**Bedside table with two drawers**

**Who and why**
- For buyers of our country-style beds, who need a place for a lamp, a book and a glass, and separate closed storage for small things.
- The beds have turned posts, off-white paint and dark brass. The table must look right beside them, with real wood grain on its top.
- Its back stands against a wall.

**Size**
- No more than 550 mm wide and 430 mm deep, pulls included, with the drawers shut.
- 550 to 670 mm high, to suit our mattresses.
- At least 300 mm of leg showing below the case.
- No more than 16 kg, so one person can carry it upstairs.

**Drawers**
- Each takes an object 130 mm wide, 240 mm long and 135 mm high.
- Each opens at least 180 mm, cannot be pulled out by accident, and comes out for cleaning without tools.
- No more than 25 N to open with 30 N inside.

**Loads**
- 300 N anywhere on the top.
- Stands free with both drawers fully open and 30 N in each.
- With the table held still: a 200 N jerk on a drawer at full opening; 100 N down on the pull of an open, loaded drawer; 500 N from a foot on any low member.

**Environment**
- Heated bedroom, damp in summer and dry in winter. Drawers must not stick, and nothing may split.

**Making and cost**
- 600 a year, delivered assembled.
- Works cost no more than €100; shop price about €250.
- Made by a small furniture joinery. There is no money for moulds or dies, and no time to fit drawers one by one.
- Metric hardware from stock.

# The design

**What the loads ask for**

The 300 N on the top is easy for wood. Three other demands shape the table: drawers that hang far out of a light case, a foot on whatever ties the legs, and wood that swells. I allow 1.5 % across the grain over a year.

**Two deep drawers in a short case**

Stacked drawers are the usual answer. At the tallest permitted height, 670 mm, an 18 mm top and 300 mm of leg leave 352 mm of case. Two drawers with 135 mm inside need about 159 mm each with bottom and clearance. Three rails of only 20 mm bring that to 378 mm, so stacking fails.

Side by side, the drawers fit a case 476 × 356 × 254 mm. Each opening is 182 × 180 mm, with a 32 mm upright between. The top is 500 × 380 mm and stands at 610 mm.

**Wood, and where it may move**

The frame, top and drawer walls are acacia, hard enough for a bedside top and for turned beads. Top and sides are 18 mm thick. Boards of 28 mm would add 10 mm over 0.33 m², or 2.3 kg, and use up the whole weight limit.

The top's grain runs left to right, so it moves from front to back. Each cleat under it has one round hole in the middle and a slot 115 mm to either side. The top moves 1.7 mm there; the slots allow 3 mm each way.

A side panel moves in height while the legs do not. Only its upper tenon, 54 mm wide, is glued. The lower one slides dry, with 4 mm of room at each end of its mortise.

The back is 18 mm plywood. It costs less work than a glued-up panel, and it doesn't swell, so the inner runners can hang from it.

**Legs and stretchers**

The front legs are turned from 40 mm squares, down to 29 mm at the thinnest place above the foot. They stay square at the case and, with corners turned off, at the stretchers. Turning all four would match the beds more fully, but the rear pair stands at the wall, and the cost aim keeps it square.

A low H-stretcher ties the legs. A foot in the middle of the cross stretcher gives 500 × 411 / 4 = 51,400 Nmm on a 28 × 30 mm section, about 12 MPa. A foot on a side stretcher gives about 9 MPa at its mortise.

**Drawers that hang by their middle**

Ball-bearing slides run more easily, but two pairs eat into €100. They also need about 12.7 mm a side, which would cut the inside to 129 mm in this case. Drawers sliding on the rails are cheap, but their whole 176 mm height then swells upward.

I hang each drawer on two beech runners in waxed grooves near mid-height. Slippery tape of PTFE-coated glass cloth, 6 mm wide and 0.25 mm thick, covers the runners' upper and lower edges and bends over their noses, so that a drawer going in doesn't lift its end. Adhesive hardly holds on plain polyethylene tape; the back of this one is etched to take it. The upper groove wall rests on the tape, and the gap is 2 mm above and below. Downward, 97.5 mm of drawer side and 21 mm of rail swell into that gap: 1.8 mm at 1.5 %.

Outer runners sit on spacers tenoned into the legs, inner ones on a bearer between upright and back. None hangs on a solid panel. Their tapered noses lead a drawer in from anywhere in its opening, so nobody has to fit it by hand.

**How far a drawer may open**

More travel gives better access but tips the table. I stop it at 200 mm, with 122 mm of runner still in the groove. Without its drawers the table weighs 98 N, acting 176 mm behind the edge of the front feet: 17.2 Nm. Two open drawers take back 36 N × 54 mm, and their contents 60 N × 55 mm. About 12 Nm remains.

A hand on an open drawer soon uses that up, so a nylon strap is screwed to the plywood back. Its lower end hangs 60 mm below the case, where it can be screwed to the wall from the front. It pulls down about 330 mm behind the front feet. With 100 N on a pull and only 3 Nm left, because the contents lie right behind the fronts, it has to hold (100 × 226 − 3,000) / 330 = 59 N. A screw, washer and plug for the wall are to lie in a drawer, with a note to fix the strap first; the model doesn't have them yet.

The stop is a beech button on the inside of the drawer back. It stands 12 mm above the drawer and meets a block behind the upper rail. Turned a quarter by hand, it lets the drawer out. Its longer end hangs down, so a loose button still returns to the stopping position. In a 200 N jerk the button bends over the back's top edge: 200 × 7 / 192 = 7 MPa.

**A pull that suits the beds**

A brass ring hangs from a turned ball whose M4 stem is bolted through the drawer front. Ring and post are bent and turned from stock, where a cast handle would need a mould. The front's end tongues hook into the sides, so a pull doesn't rely on glue alone.

**Making 600 a year**

- **Top and sides:** edge-glued from boards, then machined as whole panels.
- **Frame:** sawn and routed. Tenons have round edges to suit routed mortises, all 8 mm wide. Mortises from two faces of a leg must not meet.
- **Drawers:** walls grooved by router, bottoms sawn from 4 mm MDF.
- **Runners:** one section with two screw holes, the same piece for all four places.
- **Pulls:** posts turned from free-cutting bar; rings bent from half-hard wire and closed into the post.
- **Bought:** wood screws, 8 mm dowels, M4 washers, DIN 1587 dome nuts, runner tape, wall straps and wall plugs.

**Order of assembly**

1. Glue up each end: side panel with cleat, two legs, stretcher and spacer. Screw on the outer runner.
2. Glue up the middle: upright, rails, bearer, stop blocks and back, with the inner runners.
3. Join both ends to the middle and the cross stretcher.
4. Glue each drawer round its bottom.
5. Paint frame and drawers, leaving sliding faces bare. Tape the runners' edges from above and below, and wax the drawers' grooves. Varnish the top and screw it on from below. Screw the wall strap to the back.
6. Fit the pulls, slide in the drawers, and screw on the buttons through the open drawers. Lay the strap's wall screw, washer, plug and note in a drawer.

**Check against the brief**

- **Size:** met. 500 mm wide, 387 mm deep over the pulls, 610 mm high, with 338 mm of leg showing.
- **Mass:** met. 17 litres of acacia at 0.7 kg/l, plus about 1.7 kg of sheet, beech and hardware, is 13.7 kg. I had aimed at 12 kg.
- **Drawer space:** met for room: 150 mm wide, 156 mm high, and 267 mm long between the pull's nut and the button. At the 200 mm stop only about 170 mm lies open from above, so a rigid object of the full 240 × 135 mm goes in only with the drawer taken out. The button then has to be turned back from below, by a hand reaching up behind the open drawer, as the case has no bottom. Whether that will do stays open and has to be asked of the buyer; a longer stroke needs a heavier case.
- **Travel and removal:** met, 200 mm and no tools.
- **Opening force:** to be tested. At full travel, with the contents in the middle, the runners carry 94 N in all, so on bare waxed beech friction of 0.2 would give 19 N. Contents lying right behind the front would bring it to 34 N, a miss. At 0.3 even centred contents would take 28 N, also a miss. That is why the runners have slippery tape on their upper and lower edges: with 34 / 0.2 = 170 N on them, friction may be 25 / 170 = 0.147 at most. I reckon with 0.12 for new tape on waxed wood, which gives 170 × 0.12 = 20 N. New and worn tape both have to be tested for that, the wax has to be kept up, and the tape adds some cost.
- **300 N on the top:** met. A strip 100 mm wide would carry it alone at 6 MPa; clear acacia breaks near 90. At the front edge it takes 300 N × 26 mm = 8 Nm, less than the 12 Nm left with both drawers out and their contents in the middle. With the contents right behind the fronts only 3 Nm is left: it tips, unless a fixed strap holds (8,000 − 3,000) / 330 = 15 N.
- **Standing free, drawers open:** met, with 12 Nm, or 3 Nm if the contents lie right behind the fronts. This is still the main weakness: even with the contents in the middle, 53 N down on a pull, or 26 N of outward pull, tips the table. If the tape wears and friction reaches 0.3, or if the contents lie near the fronts, drawing out the second loaded drawer could do it. With the contents there, even new tape takes 20 N × 470 mm = 9 Nm, against 3 Nm left, so a catch that lets out one drawer at a time has to be worked out before release. Nobody may lean on an open drawer. Every table therefore has a wall strap screwed to its plywood back, at added cost. It helps only once it is fixed to the wall, and its hold has to be tested with someone leaning on an open drawer.
- **200 N jerk:** to be tested. The wood and the post are lightly stressed, but the ring sees about 100 N × 8.5 mm / 4.2 mm³ = 200 MPa.
- **100 N on a pull:** met by calculation. The runner is worst loaded, where the drawer's rear end pushes it up against the hold of its rear screw: 80 N × 164 mm / 399 mm³ = 33 MPa with the contents right behind the front, a third of what breaks beech.
- **Foot, 500 N:** met by calculation, 12 MPa in the cross stretcher. Close to its end, the tenon sees 500 / 127 = 4 MPa of shear, against about 10, and, if borne at its middle, 500 × 10 / 150 = 33 MPa of bending, against 90.
- **Damp and dry:** to be tested. The panels are free to move, but a damp summer uses up nearly all of the drawer gap. The 0.2 mm left must cover paint and errors in making: the tolerances have to be added up, and the gap widened to suit.
- **Look, assembled delivery, hardware:** met, with turned front legs, off-white paint, dark brass, a glued frame and M4 stock parts.
- **Cost:** not costed; the sum against €100 and the €250 shop price is still due. Plywood back, MDF bottoms, wooden runners and square rear legs serve it.

design.py (build123d, millimetres) builds the pieces and their assembly, and ends with product, the parts list, where each made piece names the folder of its shop programs. Its other words: bodies: what moves as one, the first standing still; joins: how the copies of a body hold; joints: a tree, each at 0 in the pose drawn; stops: copies that meet at the end of a range; order: each copy with the way it comes from, and how far; show: about six seconds of the product at work; carries: the load of its use; yearly: how many are made in a year; spec: the ratings, loads, sizes and flows of such a product.

FILE: design.py
"""Bedside table with two side-hung drawers, turned front legs and an H-stretcher."""
import math

from build123d import *


# Top: a blank of edge-glued boards, flattened, trimmed and moulded as one
TOP_W, TOP_D, TOP_T = 500, 380, 18
HEIGHT = 610
TOP_EDGE_R = 12
OVERHANG = 12

# Case
CASE_W, CASE_D = TOP_W - 2 * OVERHANG, TOP_D - 2 * OVERHANG
CASE_TOP, CASE_BOTTOM = HEIGHT - TOP_T, 338
CASE_H, CASE_Z = CASE_TOP - CASE_BOTTOM, (CASE_TOP + CASE_BOTTOM) / 2
LEG = 40
LEG_X, LEG_Y = (CASE_W - LEG) / 2, (CASE_D - LEG) / 2
SPAN_X, SPAN_Y = CASE_W - 2 * LEG, CASE_D - 2 * LEG
EASE = 1.5  # radius of the softened edges
FOOT_CHAMFER = 2
UPPER_RAIL_H, LOWER_RAIL_H, UPRIGHT_W = 32, 42, 32
RAIL_T = 24
UPPER_RAIL_Z, LOWER_RAIL_Z = CASE_TOP - UPPER_RAIL_H / 2, CASE_BOTTOM + LOWER_RAIL_H / 2
RAIL_Y = (RAIL_T - CASE_D) / 2
OPENING_W = (SPAN_X - UPRIGHT_W) / 2
OPENING_H = CASE_H - UPPER_RAIL_H - LOWER_RAIL_H
DRAWER_X, DRAWER_Z = (UPRIGHT_W + OPENING_W) / 2, CASE_BOTTOM + LOWER_RAIL_H + OPENING_H / 2
PANEL_T = 18  # each side is tenoned from a blank of edge-glued boards; the back is plywood, which doesn't swell
BACK_INSET = RAIL_T - PANEL_T  # its inner face mirrors that of the rails
BACK_H = 2 * (CASE_TOP - DRAWER_Z)  # centred on the bearer, so it fits either way up
STRETCHER_W, STRETCHER_H, STRETCHER_Z = 28, 30, 64
CROSS_L = 2 * (LEG_X + EASE) - STRETCHER_W  # housed as deep as the soft edges reach, so the joints close

# Turning of the front legs, from the floor up: radius, height, and radius of the arc that leads there (0: straight)
TURNING = [
    (6, 0, 0), (19.5, 17, 19), (16, 27, 14),  # bulb foot
    (16, 43, 11.5),  # bead
    (27.2, 48, 0), (27.2, 84, 0), (16, 93, 30),  # block, its corners turned off
    (16, 111, 13),  # bead
    (19.7, 126, 32), (14.5, 183, 550),  # lower vase
    (16.5, 197, 8.5), (16, 218, 18),  # ring and bead
    (19.6, 233, 32), (14.5, 304, 900),  # upper vase
    (16.5, 325, 15.5),  # bead
    (29, 332, 0)]  # shoulder of the square head
CREASE_R = 0.4  # the turning tool's nose rounds the creases

# Round-edged tenons in round-ended mortises: width, height above the piece's middle, and length
GLUE = 0.2  # play in a glued joint
MORTISE_W, MORTISE_SUMP = 8, 1  # a mortise is so much deeper than its tenon
TENON_T, TENON_W, TENON_L, STUB_L, TENON_LEAD = MORTISE_W - GLUE, 18, 22, 12, 1
TENON, STUB, CROSS_TENON = (TENON_W, 0, TENON_L), (TENON_W, 0, STUB_L), (TENON_W, 0, TENON_L - EASE)
UPPER_RAIL_TENON, LOWER_RAIL_TENON = (TENON_W, -4, TENON_L), (28, 0, TENON_L)
BACK_TENON = (BACK_H - 2 * STUB_L, 0, STUB_L)
SIDE_TONGUE = (230, 0, 6)  # joins the two tenons of a side; only the upper one is glued
UPPER_TENON, LOWER_TENON = ((width, way * (SIDE_TONGUE[0] - width) / 2, TENON_L) for width, way in ((54, 1), (76, -1)))
PANEL_PLAY = 4  # room at each end of the dry lower tenon
DOWEL_D, DOWEL_L, DOWEL_HOLE = 8, 30, 16

# Cleats under the top
HOUSING = 5
CLEAT_W, CLEAT_H = 60, 20
CLEAT_GROOVE_Z = CASE_TOP - CLEAT_H + MORTISE_W / 2
CLEAT_L = SPAN_Y - 2 * GLUE
TOP_SCREW_X, TOP_SCREW_Y = 172, 115  # a driver's handle passes the runners
CLEAT_HOLE_Y = CASE_W / 2 - PANEL_T - TOP_SCREW_X
TOP_SCREW_D, TOP_SCREW_L, TOP_PILOT, TOP_PILOT_DEPTH = 4, 35, 2.8, 14
CLEAT_HOLE, CLEAT_SLOT_W, CLEAT_SLOT_L = 4.5, 6, 10

# Drawers
GAP = 2  # all round; above and below it takes up 1.7 % of swelling
DRAWER_W, DRAWER_H = OPENING_W - 2 * GAP, OPENING_H - 2 * GAP
FRONT_T, LIP, WALL = 16, 7, 14  # the back is as thick as the front
INSIDE_W, INSIDE_L = DRAWER_W - 2 * WALL, 285
DRAWER_L = 329
SIDE_L = DRAWER_L - LIP
BACK_Y = FRONT_T + INSIDE_L + FRONT_T / 2
DADO = 4  # depth of the housings in the sides
LOCK_TONGUE = 4  # lock joint: a tongue at each end of the front hooks into the side
TONGUE_Y, TONGUE_REACH = FRONT_T - LOCK_TONGUE / 2, DADO - GLUE
GROOVE_H, GROOVE_DEPTH, GROOVE_PLAY = 20, 6, 1
GROOVE_Z = -GROOVE_PLAY / 2  # the grooves' upper walls rest on the runners' tape
BOTTOM_T, BOTTOM_GROOVE, BOTTOM_PLAY = 4, 5, 0.5
BOTTOM_SLOT = BOTTOM_T + BOTTOM_PLAY
BOTTOM_Z = 18 - DRAWER_H / 2
BOTTOM_W, BOTTOM_L = (size + 2 * (BOTTOM_GROOVE - BOTTOM_PLAY) for size in (INSIDE_W, INSIDE_L))
LEFT_OPEN, RIGHT_OPEN = 77, 130

# Taped runners, on a bearer and two spacers that fit either way round and hang on nothing that swells
TAPE_W, TAPE_T = 6, 0.25  # slippery tape on the upper and lower edges
TAPE_START = 3  # behind the tip of the nose: clear of its bevel, and low enough for a drawer to ride over
RUNNER_L, RUNNER_H, RUNNER_T = 320, GROOVE_H - GROOVE_PLAY - 2 * TAPE_T, 7
NOSE_Y = LIP - CASE_D / 2  # the noses stop the drawer fronts flush
NOSE_L, NOSE_TAPER, NOSE_BEVEL, NOSE_ANGLE = 8, 3.5, 2, 30  # they lead in a drawer from anywhere in its opening
RUNNER_HOLES = (-115, 115)
SCREW_D, SCREW_L = 3.5, 20
SCREW_HOLE, COUNTERSINK, SCREW_PILOT = 3.8, 7.2, 2.5
BEARER_L, BEARER_H = CASE_D - 2 * RAIL_T, 30
SPACER_W = LEG - PANEL_T - 1  # tenoned into the legs, and clear of the side panel

# Out-stops: a turn button on each drawer's back meets a block behind the upper rail
STROKE = 200  # any further, and the table would tip too easily with both drawers loaded
BUTTON_L, BUTTON_W, BUTTON_T = 70, 18, 8
BUTTON_OFFSET = -5  # the heavy end hangs down, so a slack button still stops the drawer
BUTTON_Z = DRAWER_H / 2 - 18
BLOCK_L, BLOCK_H, BLOCK_DOWELS = 64, 20, (-16, 16)
BLOCK_D = FRONT_T + INSIDE_L - BUTTON_T - RAIL_T - STROKE
BLOCK_RISE = (BLOCK_H - UPPER_RAIL_H) / 2  # flush with the rail's underside
RAIL_DOWELS = [sx * DRAWER_X + x for sx in (-1, 1) for x in BLOCK_DOWELS]

# M4 fasteners
M4, M4_PITCH, M4_HOLE = 4, 0.7, 4.5
WASHER_D, WASHER_BORE, WASHER_T = 16, 4.3, 1.2  # penny washer
LOCK_D, LOCK_BORE, LOCK_T = 7.6, 4.1, 0.9  # DIN 127 B, drawn flat and without its split
NUT_FLATS, NUT_H, COLLAR_D = 7, 3.2, 6.6
DOME_NUT_H, DOME_NUT_THREAD = 8, 4.8  # DIN 1587

# Wall strap: it hangs from the back, and its lower end is screwed to the wall below the case
STRAP_W, STRAP_T, STRAP_DROP, STRAP_SCREW_L = 25, 1.5, 80, 16
STRAP_LOW = 100  # below the back's middle; a second pilot as far above lets the back still fit either way up

# Ring pulls
BALL_R, BALL_Z, BASE_LAND, NECK_R = 7, 12, 0.5, 1
STEM_L, THREAD_L = FRONT_T + WASHER_T + LOCK_T + M4, 9  # M4 stem, one diameter deep in its nut
RING_R, WIRE_D, CROSS_HOLE = 15, 3.5, 4.2
PIVOT_X, PIVOT_R, RING_GAP = 6.5, 5, 2  # inside the ball the ends run straight, so a pull doesn't wedge them out
RING_DROP = PIVOT_R + math.sqrt((RING_R - PIVOT_R)**2 - PIVOT_X**2)
PIVOT_BEND = math.degrees(math.asin(PIVOT_X / (RING_R - PIVOT_R)))
RING_BACK = math.degrees(math.asin((BALL_Z - WIRE_D / 2) / (RING_DROP + RING_R)))

ON_FACE = (Align.CENTER, Align.CENTER, Align.MIN)
UNDER_FACE = (Align.CENTER, Align.CENTER, Align.MAX)


def mortise(at, out, along, tenon, play=0):
    """The mortise for a tenon whose piece has its middle there: the plane of its mouth, its length and its depth."""
    width, rise, length = tenon
    return Plane(Vector(at) + Vector(along) * rise, x_dir=along, z_dir=out), width + GLUE + 2 * play, length + MORTISE_SUMP


def leg_mortises(sx, sy):
    """The mortises of the leg at corner sx, sy."""
    def toward_side(inset, z, *tenon):
        return mortise((sx * (LEG / 2 - inset), -sy * LEG / 2, z), (0, -sy, 0), (0, 0, 1), *tenon)

    def toward_middle(inset, z, tenon):
        return mortise((-sx * LEG / 2, sy * (LEG / 2 - inset), z), (-sx, 0, 0), (0, 0, 1), tenon)

    for_end = [toward_side(LEG / 2, STRETCHER_Z, TENON), toward_side(LEG - SPACER_W / 2, DRAWER_Z, STUB),
               toward_side(PANEL_T / 2, CASE_Z, SIDE_TONGUE), toward_side(PANEL_T / 2, CASE_Z, UPPER_TENON),
               toward_side(PANEL_T / 2, CASE_Z, LOWER_TENON, PANEL_PLAY)]
    for_rails = [toward_middle(RAIL_T / 2, UPPER_RAIL_Z, UPPER_RAIL_TENON), toward_middle(RAIL_T / 2, LOWER_RAIL_Z, LOWER_RAIL_TENON)]
    return for_end + ([toward_middle(BACK_INSET + PANEL_T / 2, DRAWER_Z, BACK_TENON)] if sy > 0 else for_rails)


UPPER_RAIL_MORTISES = [mortise((0, 0, -UPPER_RAIL_H / 2), (0, 0, -1), (1, 0, 0), TENON)]
LOWER_RAIL_MORTISES = [mortise((0, 0, LOWER_RAIL_H / 2), (0, 0, 1), (1, 0, 0), TENON)]
UPRIGHT_MORTISES = [mortise((0, RAIL_T / 2, 0), (0, 1, 0), (1, 0, 0), STUB)]
STRETCHER_MORTISES = [mortise((0, STRETCHER_W / 2, 0), (0, 1, 0), (1, 0, 0), TENON)]
BACK_MORTISES = [mortise((0, PANEL_T / 2, 0), (0, 1, 0), (0, 0, 1), STUB)]


def mortised(blank, mortises):
    with BuildPart() as piece:
        add(blank)
        for mouth, length, depth in mortises:
            with BuildSketch(mouth):
                SlotOverall(length, MORTISE_W)
            extrude(amount=-depth, mode=Mode.SUBTRACT)
    return piece.part


def rail(span, thick, high, *tenons, soft=0):
    """A bar or panel along x, outer face to -y, tenoned at each end. So many long edges are soft, the lower outer one first."""
    with BuildPart() as bar:
        Box(span, thick, high)
        if soft:
            fillet(bar.edges().filter_by(Axis.X).sort_by_distance((0, -thick, -high))[:soft], EASE)
        for width, rise, length in tenons:
            with BuildSketch(Plane.YZ):
                with Locations((0, rise)):
                    SlotOverall(width, TENON_T, rotation=90)
            extrude(amount=span / 2 + length, both=True)
        ends = bar.edges().group_by(Axis.X)
        chamfer(ends[0] + ends[-1], TENON_LEAD)
    return bar.part


def make_top():
    with BuildPart() as top:
        Box(TOP_W, TOP_D, TOP_T, align=ON_FACE)
        fillet(top.edges().group_by(Axis.Z)[-1], TOP_EDGE_R)
        with GridLocations(2 * TOP_SCREW_X, TOP_SCREW_Y, 2, 3):
            Cylinder(TOP_PILOT / 2, TOP_PILOT_DEPTH, align=ON_FACE, mode=Mode.SUBTRACT)
    return top.part


def leg_profile():
    """Half of the section that the lathe leaves of a front leg: x is the radius, y the height."""
    rim = TURNING[-1][0]
    with BuildSketch() as profile:
        with BuildLine():
            for (*start, _), (*end, radius) in zip(TURNING, TURNING[1:]):
                RadiusArc(tuple(start), tuple(end), -radius) if radius else Line(tuple(start), tuple(end))
            Polyline(TURNING[-1][:2], (rim, CASE_TOP), (0, CASE_TOP), (0, 0), TURNING[0][:2])
        make_face()
        fillet([v for v in profile.vertices() if LEG / 4 < v.X < LEG / 2 - 2], CREASE_R)  # the creases between the beads
    return profile.sketch


def front_leg(sx):
    with BuildPart() as leg:
        with BuildSketch(Plane.XZ):
            add(leg_profile())
        revolve(axis=Axis.Z)
        with BuildSketch() as square:
            Rectangle(LEG, LEG)
            fillet(square.vertices().sort_by_distance((sx * LEG, -LEG, 0))[0], EASE)
        extrude(amount=CASE_TOP, mode=Mode.INTERSECT)
    return mortised(leg.part, leg_mortises(sx, -1))


def rear_leg(sx):
    with BuildPart() as leg:
        with BuildSketch():
            RectangleRounded(LEG, LEG, EASE)
        extrude(amount=CASE_BOTTOM)
        with BuildSketch(Plane.XY.offset(CASE_BOTTOM)) as head:
            Rectangle(LEG, LEG)
            fillet(head.vertices().sort_by_distance((sx * LEG, -LEG, 0))[1:], EASE)  # sharp where it is flush with the side
        extrude(amount=CASE_TOP - CASE_BOTTOM)
        with BuildPart(mode=Mode.INTERSECT) as foot:
            Box(LEG, LEG, CASE_TOP, align=ON_FACE)
            chamfer(foot.edges().group_by(Axis.Z)[0], FOOT_CHAMFER)
    return mortised(leg.part, leg_mortises(sx, 1))


def make_left_front_leg():
    return front_leg(-1)


def make_right_front_leg():
    return front_leg(1)


def make_left_rear_leg():
    return rear_leg(-1)


def make_right_rear_leg():
    return rear_leg(1)


def make_side_panel():
    with BuildPart() as panel:
        add(rail(SPAN_Y, PANEL_T, CASE_H, SIDE_TONGUE, UPPER_TENON, LOWER_TENON, soft=1))
        with Locations((0, PANEL_T / 2, CLEAT_GROOVE_Z - CASE_Z)):
            Box(SPAN_Y, 2 * HOUSING, MORTISE_W, mode=Mode.SUBTRACT)
    return panel.part


def make_back_panel():
    with BuildPart() as panel:
        add(rail(SPAN_X, PANEL_T, BACK_H, BACK_TENON))
        with Locations((0, -PANEL_T / 2, -STRAP_LOW), (0, -PANEL_T / 2, STRAP_LOW)):
            Cylinder(TOP_PILOT / 2, 2 * TOP_PILOT_DEPTH, rotation=(90, 0, 0), mode=Mode.SUBTRACT)
    return mortised(panel.part, BACK_MORTISES)


def make_upper_rail():
    with BuildPart() as bar:
        add(rail(SPAN_X, RAIL_T, UPPER_RAIL_H, UPPER_RAIL_TENON))
        with Locations(*[(x, RAIL_T / 2, BLOCK_RISE) for x in RAIL_DOWELS]):
            Cylinder(DOWEL_D / 2, 2 * DOWEL_HOLE, rotation=(90, 0, 0), mode=Mode.SUBTRACT)
    return mortised(bar.part, UPPER_RAIL_MORTISES)


def make_stop_block():
    with BuildPart() as block:
        Box(BLOCK_L, BLOCK_D, BLOCK_H, align=(Align.CENTER, Align.MIN, Align.CENTER))
        with Locations(*[(x, 0) for x in BLOCK_DOWELS]):
            Cylinder(DOWEL_D / 2, 2 * DOWEL_HOLE, rotation=(90, 0, 0), mode=Mode.SUBTRACT)
    return block.part


def make_lower_rail():
    return mortised(rail(SPAN_X, RAIL_T, LOWER_RAIL_H, LOWER_RAIL_TENON, soft=1), LOWER_RAIL_MORTISES)


def make_upright():
    return mortised(rail(OPENING_H, RAIL_T, UPRIGHT_W, TENON), UPRIGHT_MORTISES)


def make_side_stretcher():
    with BuildPart() as bar:
        add(rail(SPAN_Y, STRETCHER_W, STRETCHER_H, TENON, soft=4))
        with Locations((0, STRETCHER_W / 2)):
            Box(STRETCHER_W + GLUE, 2 * EASE, STRETCHER_H, mode=Mode.SUBTRACT)
    return mortised(bar.part, STRETCHER_MORTISES)


def make_cross_stretcher():
    return rail(CROSS_L, STRETCHER_H, STRETCHER_W, CROSS_TENON, soft=4)


def runner_carrier(span, thick):
    """A bar with stub tenons, its pilot holes drilled right through."""
    with BuildPart() as bar:
        add(rail(span, thick, BEARER_H, STUB))
        with Locations(*[Plane.XZ * Pos(x, 0) for x in RUNNER_HOLES]):
            Hole(SCREW_PILOT / 2)
    return bar.part


def make_bearer():
    return runner_carrier(BEARER_L, UPRIGHT_W)


def make_spacer():
    return runner_carrier(SPAN_Y, SPACER_W)


def make_runner():
    """Along x, with its origin midway between the screws."""
    with BuildPart() as runner:
        with BuildSketch() as outline:
            with Locations((NOSE_Y + RUNNER_L / 2, 0)):
                Rectangle(RUNNER_L, RUNNER_H)
            nose = outline.edges().sort_by(Axis.X)[0]
            chamfer(nose.vertices(), NOSE_TAPER, NOSE_L, reference=nose)
        extrude(amount=RUNNER_T)
        with BuildSketch(Plane.XZ):
            with Locations((NOSE_Y, RUNNER_T)):
                Polygon((0, 0), (0, -NOSE_BEVEL), (NOSE_BEVEL / math.tan(math.radians(NOSE_ANGLE)), 0), align=None)
        extrude(amount=RUNNER_H, both=True, mode=Mode.SUBTRACT)
        with Locations(*[(x, 0, RUNNER_T) for x in RUNNER_HOLES]):
            CounterSinkHole(SCREW_HOLE / 2, COUNTERSINK / 2, counter_sink_angle=90)
    return runner.part


def make_runner_tape():
    """Along a runner's upper edge and down its nose, with its origin in the middle of the runner's thickness."""
    start, bend, end = NOSE_Y + TAPE_START, NOSE_Y + NOSE_L, NOSE_Y + RUNNER_L
    high = RUNNER_H / 2
    low = high - NOSE_TAPER * (1 - TAPE_START / NOSE_L)
    with BuildPart() as tape:
        with BuildSketch():
            Polygon((start, low), (bend, high), (end, high),
                    (end, high + TAPE_T), (bend, high + TAPE_T), (start, low + TAPE_T), align=None)
        extrude(amount=TAPE_W / 2, both=True)
    return tape.part


def make_cleat():
    with BuildPart() as cleat:
        Box(CLEAT_L, CLEAT_W, CLEAT_H, align=(Align.CENTER, Align.MIN, Align.MIN))
        Box(CLEAT_L, HOUSING, TENON_T, align=(Align.CENTER, Align.MAX, Align.MIN))
        with BuildSketch():
            with Locations((0, CLEAT_HOLE_Y)):
                Circle(CLEAT_HOLE / 2)
            with Locations((-TOP_SCREW_Y, CLEAT_HOLE_Y), (TOP_SCREW_Y, CLEAT_HOLE_Y)):  # the top swells and shrinks
                SlotOverall(CLEAT_SLOT_L, CLEAT_SLOT_W)
        extrude(amount=CLEAT_H, mode=Mode.SUBTRACT)
    return cleat.part


def make_drawer_front():
    with BuildPart() as front:
        Box(DRAWER_W, LIP, DRAWER_H, align=(Align.CENTER, Align.MIN, Align.CENTER))
        fillet(front.edges().group_by(Axis.Y)[0], EASE)
        with Locations((0, LIP)):
            Box(INSIDE_W, FRONT_T - LIP, DRAWER_H, align=(Align.CENTER, Align.MIN, Align.CENTER))
        with Locations((0, TONGUE_Y)):
            Box(INSIDE_W + 2 * TONGUE_REACH, LOCK_TONGUE, DRAWER_H)
        with Locations((0, FRONT_T, BOTTOM_Z)):
            Box(DRAWER_W, 2 * BOTTOM_GROOVE, BOTTOM_SLOT, mode=Mode.SUBTRACT)
        with Locations(Plane.XZ):
            Hole(M4_HOLE / 2)
    return front.part


def drawer_side(sx):
    """The side on hand sx; y is measured from the drawer's face."""
    with BuildPart() as side:
        with Locations((0, LIP + SIDE_L / 2)):
            Box(WALL, SIDE_L, DRAWER_H)
            with Locations((sx * WALL / 2, 0, GROOVE_Z)):
                Box(2 * GROOVE_DEPTH, SIDE_L, GROOVE_H, mode=Mode.SUBTRACT)
            with Locations((-sx * WALL / 2, 0, BOTTOM_Z)):
                Box(2 * BOTTOM_GROOVE, SIDE_L, BOTTOM_SLOT, mode=Mode.SUBTRACT)
        for y, thick in ((TONGUE_Y, LOCK_TONGUE), (BACK_Y, FRONT_T)):
            with Locations((-sx * WALL / 2, y)):
                Box(2 * DADO, thick + GLUE, DRAWER_H, mode=Mode.SUBTRACT)
    return side.part


def make_left_drawer_side():
    return drawer_side(-1)


def make_right_drawer_side():
    return drawer_side(1)


def make_drawer_back():
    with BuildPart() as back:
        Box(INSIDE_W + 2 * DADO, FRONT_T, DRAWER_H)
        with Locations((0, -FRONT_T / 2, BOTTOM_Z)):
            Box(DRAWER_W, 2 * BOTTOM_GROOVE, BOTTOM_SLOT, mode=Mode.SUBTRACT)
        with Locations(Plane.XZ * Pos(0, BUTTON_Z)):
            Hole(SCREW_PILOT / 2)
    return back.part


def make_drawer_bottom():
    with BuildPart() as bottom:
        Box(BOTTOM_W, BOTTOM_L, BOTTOM_T)
    return bottom.part


def make_turn_button():
    with BuildPart() as button:
        with Locations((BUTTON_OFFSET, 0)):
            Box(BUTTON_L, BUTTON_W, BUTTON_T, align=ON_FACE)
        with Locations((0, 0, BUTTON_T)):
            CounterSinkHole(SCREW_HOLE / 2, COUNTERSINK / 2, counter_sink_angle=90)
    return button.part

def post_profile():
    """Half of the section of a pull's domed base and ball: x is the radius, y the height above the drawer's face."""
    with BuildSketch() as profile:
        Rectangle(2 * BALL_R, BASE_LAND, align=(Align.CENTER, Align.MIN))
        with Locations((0, BASE_LAND), (0, BALL_Z)):
            Circle(BALL_R)
        Rectangle(2 * BALL_R, 2 * BALL_Z, align=Align.MIN, mode=Mode.INTERSECT)
        fillet(profile.vertices().sort_by_distance((BALL_R / 2, BALL_Z / 2, 0))[0], NECK_R)
    return profile.sketch


def make_pull_post():
    with BuildPart() as post:
        with BuildSketch(Plane.XZ):
            add(post_profile())
        revolve(axis=Axis.Z)
        Cylinder(M4 / 2, STEM_L, align=UNDER_FACE)
        chamfer(post.edges().sort_by(Axis.Z)[0], M4_PITCH)
        with Locations((0, 0, BALL_Z)):
            Cylinder(CROSS_HOLE / 2, 3 * BALL_R, rotation=(0, 90, 0), mode=Mode.SUBTRACT)
    return post.part


def make_pull_ring(low=90, flank=0):
    """The ring as closed, its ends toward +y; before that, from low degrees up each side, a flank is still straight."""
    with BuildPart() as ring:
        with BuildLine() as wire:
            bow = CenterArc((0, 0), RING_R, -90, low)
            if flank:
                bow = PolarLine(bow @ 1, RING_R * math.radians(flank), direction=bow % 1)
            bow = JernArc(bow @ 1, bow % 1, RING_R, 180 - PIVOT_BEND - low - flank)
            bend = JernArc(bow @ 1, bow % 1, PIVOT_R, PIVOT_BEND)
            PolarLine(bend @ 1, PIVOT_X - RING_GAP / 2, direction=bend % 1)
        with BuildSketch(Plane.YZ):
            with Locations((-RING_R, 0)):
                Circle(WIRE_D / 2)
        sweep(path=wire.wire())
        mirror(about=Plane.YZ)
    return ring.part


def make_dowel():
    with BuildPart() as dowel:
        Cylinder(DOWEL_D / 2, DOWEL_L)
        chamfer(dowel.edges().filter_by(GeomType.CIRCLE), 1)
    return dowel.part


def turned_fastener(*outline):
    with BuildPart() as fastener:
        with BuildSketch(Plane.XZ):
            Polygon((0, outline[0][1]), *outline, (0, outline[-1][1]), align=None)
        revolve(axis=Axis.Z)
    return fastener.part


def make_countersunk_screw():
    r = SCREW_D / 2
    return turned_fastener((0.15, -SCREW_L), (r, 1.2 * SCREW_D - SCREW_L), (r, -r), (SCREW_D, 0))


def make_top_screw(length=TOP_SCREW_L):
    r = TOP_SCREW_D / 2
    return turned_fastener((0.15, -length), (r, 1.2 * TOP_SCREW_D - length), (r, 0), (2 * r, 0), (2 * r, 1.4), (2.5, 2.8))

def make_washer(d=WASHER_D, bore=WASHER_BORE, thickness=WASHER_T):
    with BuildPart() as washer:
        Cylinder(d / 2, thickness, align=ON_FACE)
        Hole(bore / 2)
    return washer.part


def make_wall_strap():
    """Hangs from its upper hole, at the origin; the lower one takes the wall screw."""
    with BuildPart() as strap:
        with Locations((0, -STRAP_DROP / 2)):
            Box(STRAP_W, STRAP_DROP + STRAP_W, STRAP_T, align=ON_FACE)
        with Locations((0, 0), (0, -STRAP_DROP)):
            Cylinder(M4_HOLE / 2, STRAP_T, align=ON_FACE, mode=Mode.SUBTRACT)
    return strap.part


def make_dome_nut():
    with BuildPart() as nut:
        with BuildSketch():
            RegularPolygon(NUT_FLATS / 2, 6, major_radius=False)
        extrude(amount=NUT_H)
        Cylinder(COLLAR_D / 2, DOME_NUT_H, align=ON_FACE)
        fillet(nut.edges().sort_by(Axis.Z)[-1], DOME_NUT_H - DOME_NUT_THREAD)
        Cylinder(M4 / 2, DOME_NUT_THREAD, align=ON_FACE, mode=Mode.SUBTRACT)
    return nut.part


if __name__ == "__main__":
    # Outer faces of the case, with y pointing inward
    SIDES = [Rot(0, 0, turn) * Pos(0, -CASE_W / 2) for turn in (-90, 90)]
    BACK = Rot(0, 0, 180) * Pos(0, -CASE_D / 2)
    STRAP = BACK * Pos(0, BACK_INSET, DRAWER_Z - STRAP_LOW) * Rot(90, 0, 0)
    RUNNERS = [Plane((x, 0, DRAWER_Z), x_dir=(0, 1, 0), z_dir=(out, 0, 0)).location for x, out in
               [(-SPAN_X / 2, 1), (-UPRIGHT_W / 2, -1), (UPRIGHT_W / 2, 1), (SPAN_X / 2, -1)]]
    # The upper edges of the four runners, then the lower ones
    TAPES = [Plane((x, 0, DRAWER_Z), x_dir=(0, 1, 0), z_dir=(way, 0, 0)).location for way in (1, -1) for x in
             [(RUNNER_T - SPAN_X) / 2, -(UPRIGHT_W + RUNNER_T) / 2, (UPRIGHT_W + RUNNER_T) / 2, (SPAN_X - RUNNER_T) / 2]]
    TOP_SCREWS = [Pos(sx * TOP_SCREW_X, sy * TOP_SCREW_Y, CASE_TOP - CLEAT_H) * Rot(180, 0, 0) for sx in (-1, 1) for sy in (-1, 0, 1)]
    BEHIND_RAIL = Pos(0, RAIL_Y + RAIL_T / 2, UPPER_RAIL_Z + BLOCK_RISE)
    # Middle of each drawer's face
    DRAWERS = [Pos(sx * DRAWER_X, -CASE_D / 2 - out, DRAWER_Z) for sx, out in ((-1, LEFT_OPEN), (1, RIGHT_OPEN))]
    PULLS = [d * Rot(90, 0, 0) for d in DRAWERS]
    PULL_NUTS = [d * Pos(0, FRONT_T) * Rot(-90, 0, 0) for d in DRAWERS]
    BUTTONS = [d * Pos(0, FRONT_T + INSIDE_L, BUTTON_Z) * Rot(90, 0, 90) for d in DRAWERS]

    assembly = Compound(children=[
        Pos(-LEG_X, -LEG_Y) * make_left_front_leg(),  # Left front leg-1
        Pos(LEG_X, -LEG_Y) * make_right_front_leg(),  # Right front leg-1
        Pos(-LEG_X, LEG_Y) * make_left_rear_leg(),  # Left rear leg-1
        Pos(LEG_X, LEG_Y) * make_right_rear_leg(),  # Right rear leg-1
        *[side * Pos(0, PANEL_T / 2, CASE_Z) * make_side_panel() for side in SIDES],  # Side panel
        BACK * Pos(0, BACK_INSET + PANEL_T / 2, DRAWER_Z) * make_back_panel(),  # Back panel-1
        Pos(0, RAIL_Y, UPPER_RAIL_Z) * make_upper_rail(),  # Upper rail-1
        *[BEHIND_RAIL * Pos(sx * DRAWER_X, 0) * make_stop_block() for sx in (-1, 1)],  # Stop block
        Pos(0, RAIL_Y, LOWER_RAIL_Z) * make_lower_rail(),  # Lower rail-1
        Pos(0, RAIL_Y, DRAWER_Z) * Rot(0, 90, 0) * make_upright(),  # Upright-1
        *[side * Pos(0, LEG / 2, STRETCHER_Z) * make_side_stretcher() for side in SIDES],  # Side stretcher
        Pos(0, 0, STRETCHER_Z) * Rot(90, 0, 0) * make_cross_stretcher(),  # Cross stretcher-1
        Pos(0, 0, DRAWER_Z) * Rot(0, 0, 90) * make_bearer(),  # Bearer-1
        *[side * Pos(0, LEG - SPACER_W / 2, DRAWER_Z) * make_spacer() for side in SIDES],  # Spacer
        *[place * make_runner_tape() for place in TAPES],  # Runner tape
        *[place * make_runner() for place in RUNNERS],  # Runner
        *[place * Pos(x, 0, RUNNER_T) * make_countersunk_screw() for place in RUNNERS for x in RUNNER_HOLES],  # Runner screw
        *[side * Pos(0, PANEL_T, CASE_TOP - CLEAT_H) * make_cleat() for side in SIDES],  # Cleat
        Pos(0, 0, CASE_TOP) * make_top(),  # Top-1
        *[BEHIND_RAIL * Pos(x, 0) * Rot(90, 0, 0) * make_dowel() for x in RAIL_DOWELS],  # Dowel
        *[place * make_washer() for place in TOP_SCREWS + PULL_NUTS + [STRAP * Pos(0, 0, STRAP_T)]],  # Washer
        *[place * Pos(0, 0, WASHER_T) * make_top_screw() for place in TOP_SCREWS],  # Top screw
        STRAP * make_wall_strap(),  # Wall strap-1
        STRAP * Pos(0, 0, STRAP_T + WASHER_T) * make_top_screw(STRAP_SCREW_L),  # Strap screw-1
        *[d * make_drawer_front() for d in DRAWERS],  # Drawer front
        *[d * Pos((WALL - DRAWER_W) / 2, 0) * make_left_drawer_side() for d in DRAWERS],  # Left drawer side
        *[d * Pos((DRAWER_W - WALL) / 2, 0) * make_right_drawer_side() for d in DRAWERS],  # Right drawer side
        *[d * Pos(0, BACK_Y) * make_drawer_back() for d in DRAWERS],  # Drawer back
        *[d * Pos(0, FRONT_T + INSIDE_L / 2, BOTTOM_Z) * make_drawer_bottom() for d in DRAWERS],  # Drawer bottom
        *[place * make_turn_button() for place in BUTTONS],  # Turn button
        *[place * Pos(0, 0, BUTTON_T) * make_countersunk_screw() for place in BUTTONS],  # Button screw
        *[place * make_pull_post() for place in PULLS],  # Pull post
        *[place * Pos(0, -RING_DROP, BALL_Z) * make_pull_ring() for place in PULLS],  # Pull ring
        *[place * Pos(0, 0, WASHER_T) * make_washer(LOCK_D, LOCK_BORE, LOCK_T) for place in PULL_NUTS],  # Spring lock washer
        *[place * Pos(0, 0, WASHER_T + LOCK_T) * make_dome_nut() for place in PULL_NUTS],  # Dome nut
    ])

WOOD = "acacia"
NATURAL, WAXED = f"#c9a58d {WOOD}", f"waxed {WOOD}"
PAINT = "#e2ddd6 paint"  # listed piece by piece; frame and drawers are really painted once glued up
BRASS = "#75664e brass"
HANDS = [(1, "Left", -1, LEFT_OPEN), (2, "Right", 1, RIGHT_OPEN)]
RIGHT, REAR, UP = Vector(1, 0, 0), Vector(0, 1, 0), Vector(0, 0, 1)


def made(name, finish=PAINT, material=WOOD, **more):
    return {name: {"folder": name.lower().replace(" ", "_"), "material": material, "finish": finish, **more}}


def copies(name, first, count):
    return [f"{name}-{first + k}" for k in range(count)]


def put(what, way=None, travel=40):
    return {"put": [what] if isinstance(what, str) else what, **({"from": list(way), "travel": travel} if way else {})}


def glued(piece, *others):
    return [[piece, other, "glue"] for other in others]


def end_frame(n, hand, sx):
    return {"group": f"{hand} end", "steps": [
        put(f"Side panel-{n}"), put(f"Cleat-{n}", -sx * RIGHT), put(f"{hand} front leg-1", -REAR),
        put([f"Side stretcher-{n}", f"Spacer-{n}"], REAR), put(f"{hand} rear leg-1", REAR),
        put(f"Runner-{3 * n - 2}", -sx * RIGHT), put(copies("Runner screw", 6 * n - 5, 2), -sx * RIGHT)]}


def ring_pull(n, hand):
    return {"group": f"{hand} pull", "steps": [put(f"Pull post-{n}"), put(f"Pull ring-{n}", -UP)]}


def drawer_box(n, hand):
    return {"group": f"{hand} drawer", "steps": [
        put(f"Drawer front-{n}"), put(f"Drawer bottom-{n}", REAR), put(f"Drawer back-{n}", REAR),
        put(f"Left drawer side-{n}", -RIGHT), put(f"Right drawer side-{n}", RIGHT),
        put(f"@{hand} pull", -REAR), put(f"Washer-{6 + n}", REAR), put(f"Spring lock washer-{n}", REAR), put(f"Dome nut-{n}", REAR)]}


bodies, joins, joints, stops, fit_drawers = {"frame": []}, [], [], [], []
for n, hand, sx, out in HANDS:
    front, rear, panel = f"{hand} front leg-1", f"{hand} rear leg-1", f"Side panel-{n}"
    drawer, ring, button = (f"{hand.lower()} {part}" for part in ("drawer", "ring", "button"))
    sides, face_y = [f"Left drawer side-{n}", f"Right drawer side-{n}"], -CASE_D / 2 - out
    between_legs, dowels = [panel, f"Side stretcher-{n}", f"Spacer-{n}"], copies("Dowel", 2 * n - 1, 2)
    # A side panel is glued by its upper tenon only; its tongue and lower tenon slide dry
    joins += (glued(front, *between_legs, "Upper rail-1", "Lower rail-1") + glued(rear, *between_legs, "Back panel-1")
              + glued(panel, f"Cleat-{n}") + glued("Cross stretcher-1", f"Side stretcher-{n}")
              + glued("Upper rail-1", f"Stop block-{n}", *dowels) + glued(f"Stop block-{n}", *dowels)
              + glued(f"Drawer front-{n}", *sides) + glued(f"Drawer back-{n}", *sides))
    bodies[drawer] = sides + [f"Washer-{6 + n}"] + [f"{name}-{n}" for name in (
        "Drawer front", "Drawer back", "Drawer bottom", "Pull post", "Spring lock washer", "Dome nut", "Button screw")]
    bodies[ring], bodies[button] = [f"Pull ring-{n}"], [f"Turn button-{n}"]
    joints += [  # the drawer's range ends at its out-stop; with the button turned a quarter it pulls right out
        {"name": drawer, "type": "slide", "on": "frame", "moves": drawer, "at": [sx * DRAWER_X, 0, DRAWER_Z],
         "axis": [0, -1, 0], "range": [-out, STROKE - out]},
        {"name": ring, "type": "hinge", "on": drawer, "moves": ring, "at": [sx * DRAWER_X, face_y - BALL_Z, DRAWER_Z],
         "axis": [-1, 0, 0], "range": [-RING_BACK, 180 + RING_BACK], "holds_by": "hand"},
        {"name": button, "type": "hinge", "on": drawer, "moves": button, "axis": [0, 1, 0],
         "at": [sx * DRAWER_X, face_y + FRONT_T + INSIDE_L, DRAWER_Z + BUTTON_Z], "holds_by": [f"Button screw-{n}", f"Turn button-{n}"]}]
    stops += [{"joint": drawer, "at": -out, "between": [f"Drawer front-{n}", f"Runner-{3 * n - 2}"]},
              {"joint": drawer, "at": STROKE - out, "between": [f"Turn button-{n}", f"Stop block-{n}"]},
              *[{"joint": ring, "at": at, "between": [f"Pull ring-{n}", f"Drawer front-{n}"]} for at in (-RING_BACK, 180 + RING_BACK)]]
    reach_in = [[0, -25, 0], [0, 0, -40], [0, 50 - INSIDE_L, 0], [0, 0, 140]]  # the stop is fitted last, through the open drawer
    fit_drawers += [ring_pull(n, hand), drawer_box(n, hand), put(f"@{hand} drawer", -REAR, DRAWER_L),
                    *[{"put": [copy], "path": reach_in} for copy in (f"Turn button-{n}", f"Button screw-{n}")]]
joins += glued("Upright-1", "Upper rail-1", "Lower rail-1", "Bearer-1") + glued("Bearer-1", "Back panel-1")
for k in range(1, 5):
    joins += glued(f"Runner-{k}", f"Runner tape-{k}", f"Runner tape-{k + 4}")  # the tape's own adhesive

product = {
    "name": "Bedside table with two drawers",
    "yearly": 600,
    "pieces": {
        **made("Top", NATURAL), **made("Side panel"), **made("Back panel", material="plywood"),
        **made("Left front leg"), **made("Right front leg"), **made("Left rear leg"), **made("Right rear leg"),
        **made("Upper rail"), **made("Lower rail"), **made("Upright"), **made("Side stretcher"), **made("Cross stretcher"),
        **made("Bearer", WOOD), **made("Spacer", WOOD), **made("Cleat", WOOD), **made("Stop block", WOOD),
        **made("Runner", "beech", "beech"), **made("Turn button", "beech", "beech"),
        **made("Drawer front"), **made("Drawer back"),
        **made("Left drawer side", inside=WAXED), **made("Right drawer side", inside=WAXED),  # only the grooves are waxed
        **made("Drawer bottom", "MDF", "MDF"),
        **made("Pull post", BRASS, "brass C360", threads=[
            {"male": True, "d": M4, "pitch": M4_PITCH, "from": [0, 0, -STEM_L], "to": [0, 0, THREAD_L - STEM_L]}]),
        **made("Pull ring", BRASS, "brass C260", set=True),
        "Dowel": {"bought": "wood dowel 8 x 30, beech, fluted", "material": "beech", "finish": "beech",
                  "grams": 1.0},  # drawn without its flutes
        "Runner screw": {"bought": f"WOOD {SCREW_D}x{SCREW_L}"},
        "Button screw": {"bought": f"WOOD {SCREW_D}x{SCREW_L}"},
        "Runner tape": {"bought": f"PTFE-coated glass cloth tape, etched back with acrylic adhesive, {TAPE_W} x {TAPE_T}, cut to 317", "material": "glass",
                        "finish": "#a88a62 plastic", "grams": 1.0},
        "Wall strap": {"bought": f"furniture wall strap, nylon webbing {STRAP_W} x {STRAP_T} x {STRAP_DROP + STRAP_W}, two holes",
                       "material": "nylon", "finish": "#e2ddd6 plastic", "grams": 4.4},
        "Strap screw": {"bought": f"pan head wood screw {TOP_SCREW_D} x {STRAP_SCREW_L}, cross recess", "material": "mild steel",
                        "finish": "zinc steel", "grams": 1.6,
                        "threads": [{"male": True, "d": TOP_SCREW_D, "pitch": -1.8, "from": [0, 0, 0], "to": [0, 0, -STRAP_SCREW_L]}]},
        "Top screw": {"bought": f"pan head wood screw {TOP_SCREW_D} x {TOP_SCREW_L}, cross recess", "material": "mild steel",
                      "finish": "zinc steel", "grams": 3,
                      "threads": [{"male": True, "d": TOP_SCREW_D, "pitch": -1.8, "from": [0, 0, 0], "to": [0, 0, -TOP_SCREW_L]}]},
        "Washer": {"bought": "large or penny washer M4, 16 x 1.2, zinc steel", "material": "mild steel",
                   "finish": "zinc steel", "grams": 1.76},
        "Spring lock washer": {"bought": "spring lock washer M4, DIN 127 B, 4.1 x 7.6 x 0.9", "material": "zinc steel",
                               "finish": "zinc steel", "grams": 0.186},
        "Dome nut": {"bought": "DIN1587 M4"}},
    "bodies": bodies,
    "joins": joins,
    "joints": joints,
    "stops": stops,
    "order": [
        *[end_frame(n, hand, sx) for n, hand, sx, _ in HANDS],
        {"group": "middle", "steps": [
            put("Upright-1"), put("Upper rail-1", UP), put("Lower rail-1", -UP), put("Bearer-1", REAR),
            put(copies("Dowel", 1, 4), REAR), put(copies("Stop block", 1, 2), REAR),
            put("Runner-2", -RIGHT), put(copies("Runner screw", 3, 2), -RIGHT),
            put("Runner-3", RIGHT), put(copies("Runner screw", 5, 2), RIGHT), put("Back panel-1", REAR)]},
        put("@Left end"), put("@middle", RIGHT), put("Cross stretcher-1", RIGHT), put("@Right end", RIGHT, 70),
        put(copies("Runner tape", 1, 4), UP), put(copies("Runner tape", 5, 4), -UP),
        put("Top-1", UP), put(copies("Washer", 1, 6), -UP, 300), put(copies("Top screw", 1, 6), -UP, 300),
        put("Wall strap-1", REAR), put("Washer-9", REAR), put("Strap screw-1", REAR),
        *fit_drawers],
    "show": [
        {"move": {"left drawer": -LEFT_OPEN, "right drawer": -RIGHT_OPEN}, "seconds": 1.2},
        {"move": {"right ring": 75}, "seconds": 0.5},
        {"move": {"right drawer": STROKE - RIGHT_OPEN}, "seconds": 1.4},
        {"move": {"right ring": 0, "left ring": 75}, "seconds": 0.5},
        {"move": {"left drawer": STROKE - LEFT_OPEN, "right drawer": 0}, "seconds": 1.4},
        {"move": {"left drawer": 0, "left ring": 0}, "seconds": 1}],
    "carries": [{"on": ["Top-1"], "newtons": 300},
                {"on": ["Drawer bottom-1"], "newtons": 30}, {"on": ["Drawer bottom-2"], "newtons": 30}],
    "spec": {"size": [TOP_W, None, HEIGHT],
             "grams": 12000,
             "loads": [{"joint": "left drawer", "newtons": 200},  # a yank or a slam; both drawers are alike
                       {"on": "Pull ring-1", "newtons": 100, "way": [0, 0, -1]},  # strength of the pull, with the case held
                       {"on": "Cross stretcher-1", "newtons": 500, "way": [0, 0, -1]}]},  # a foot
}
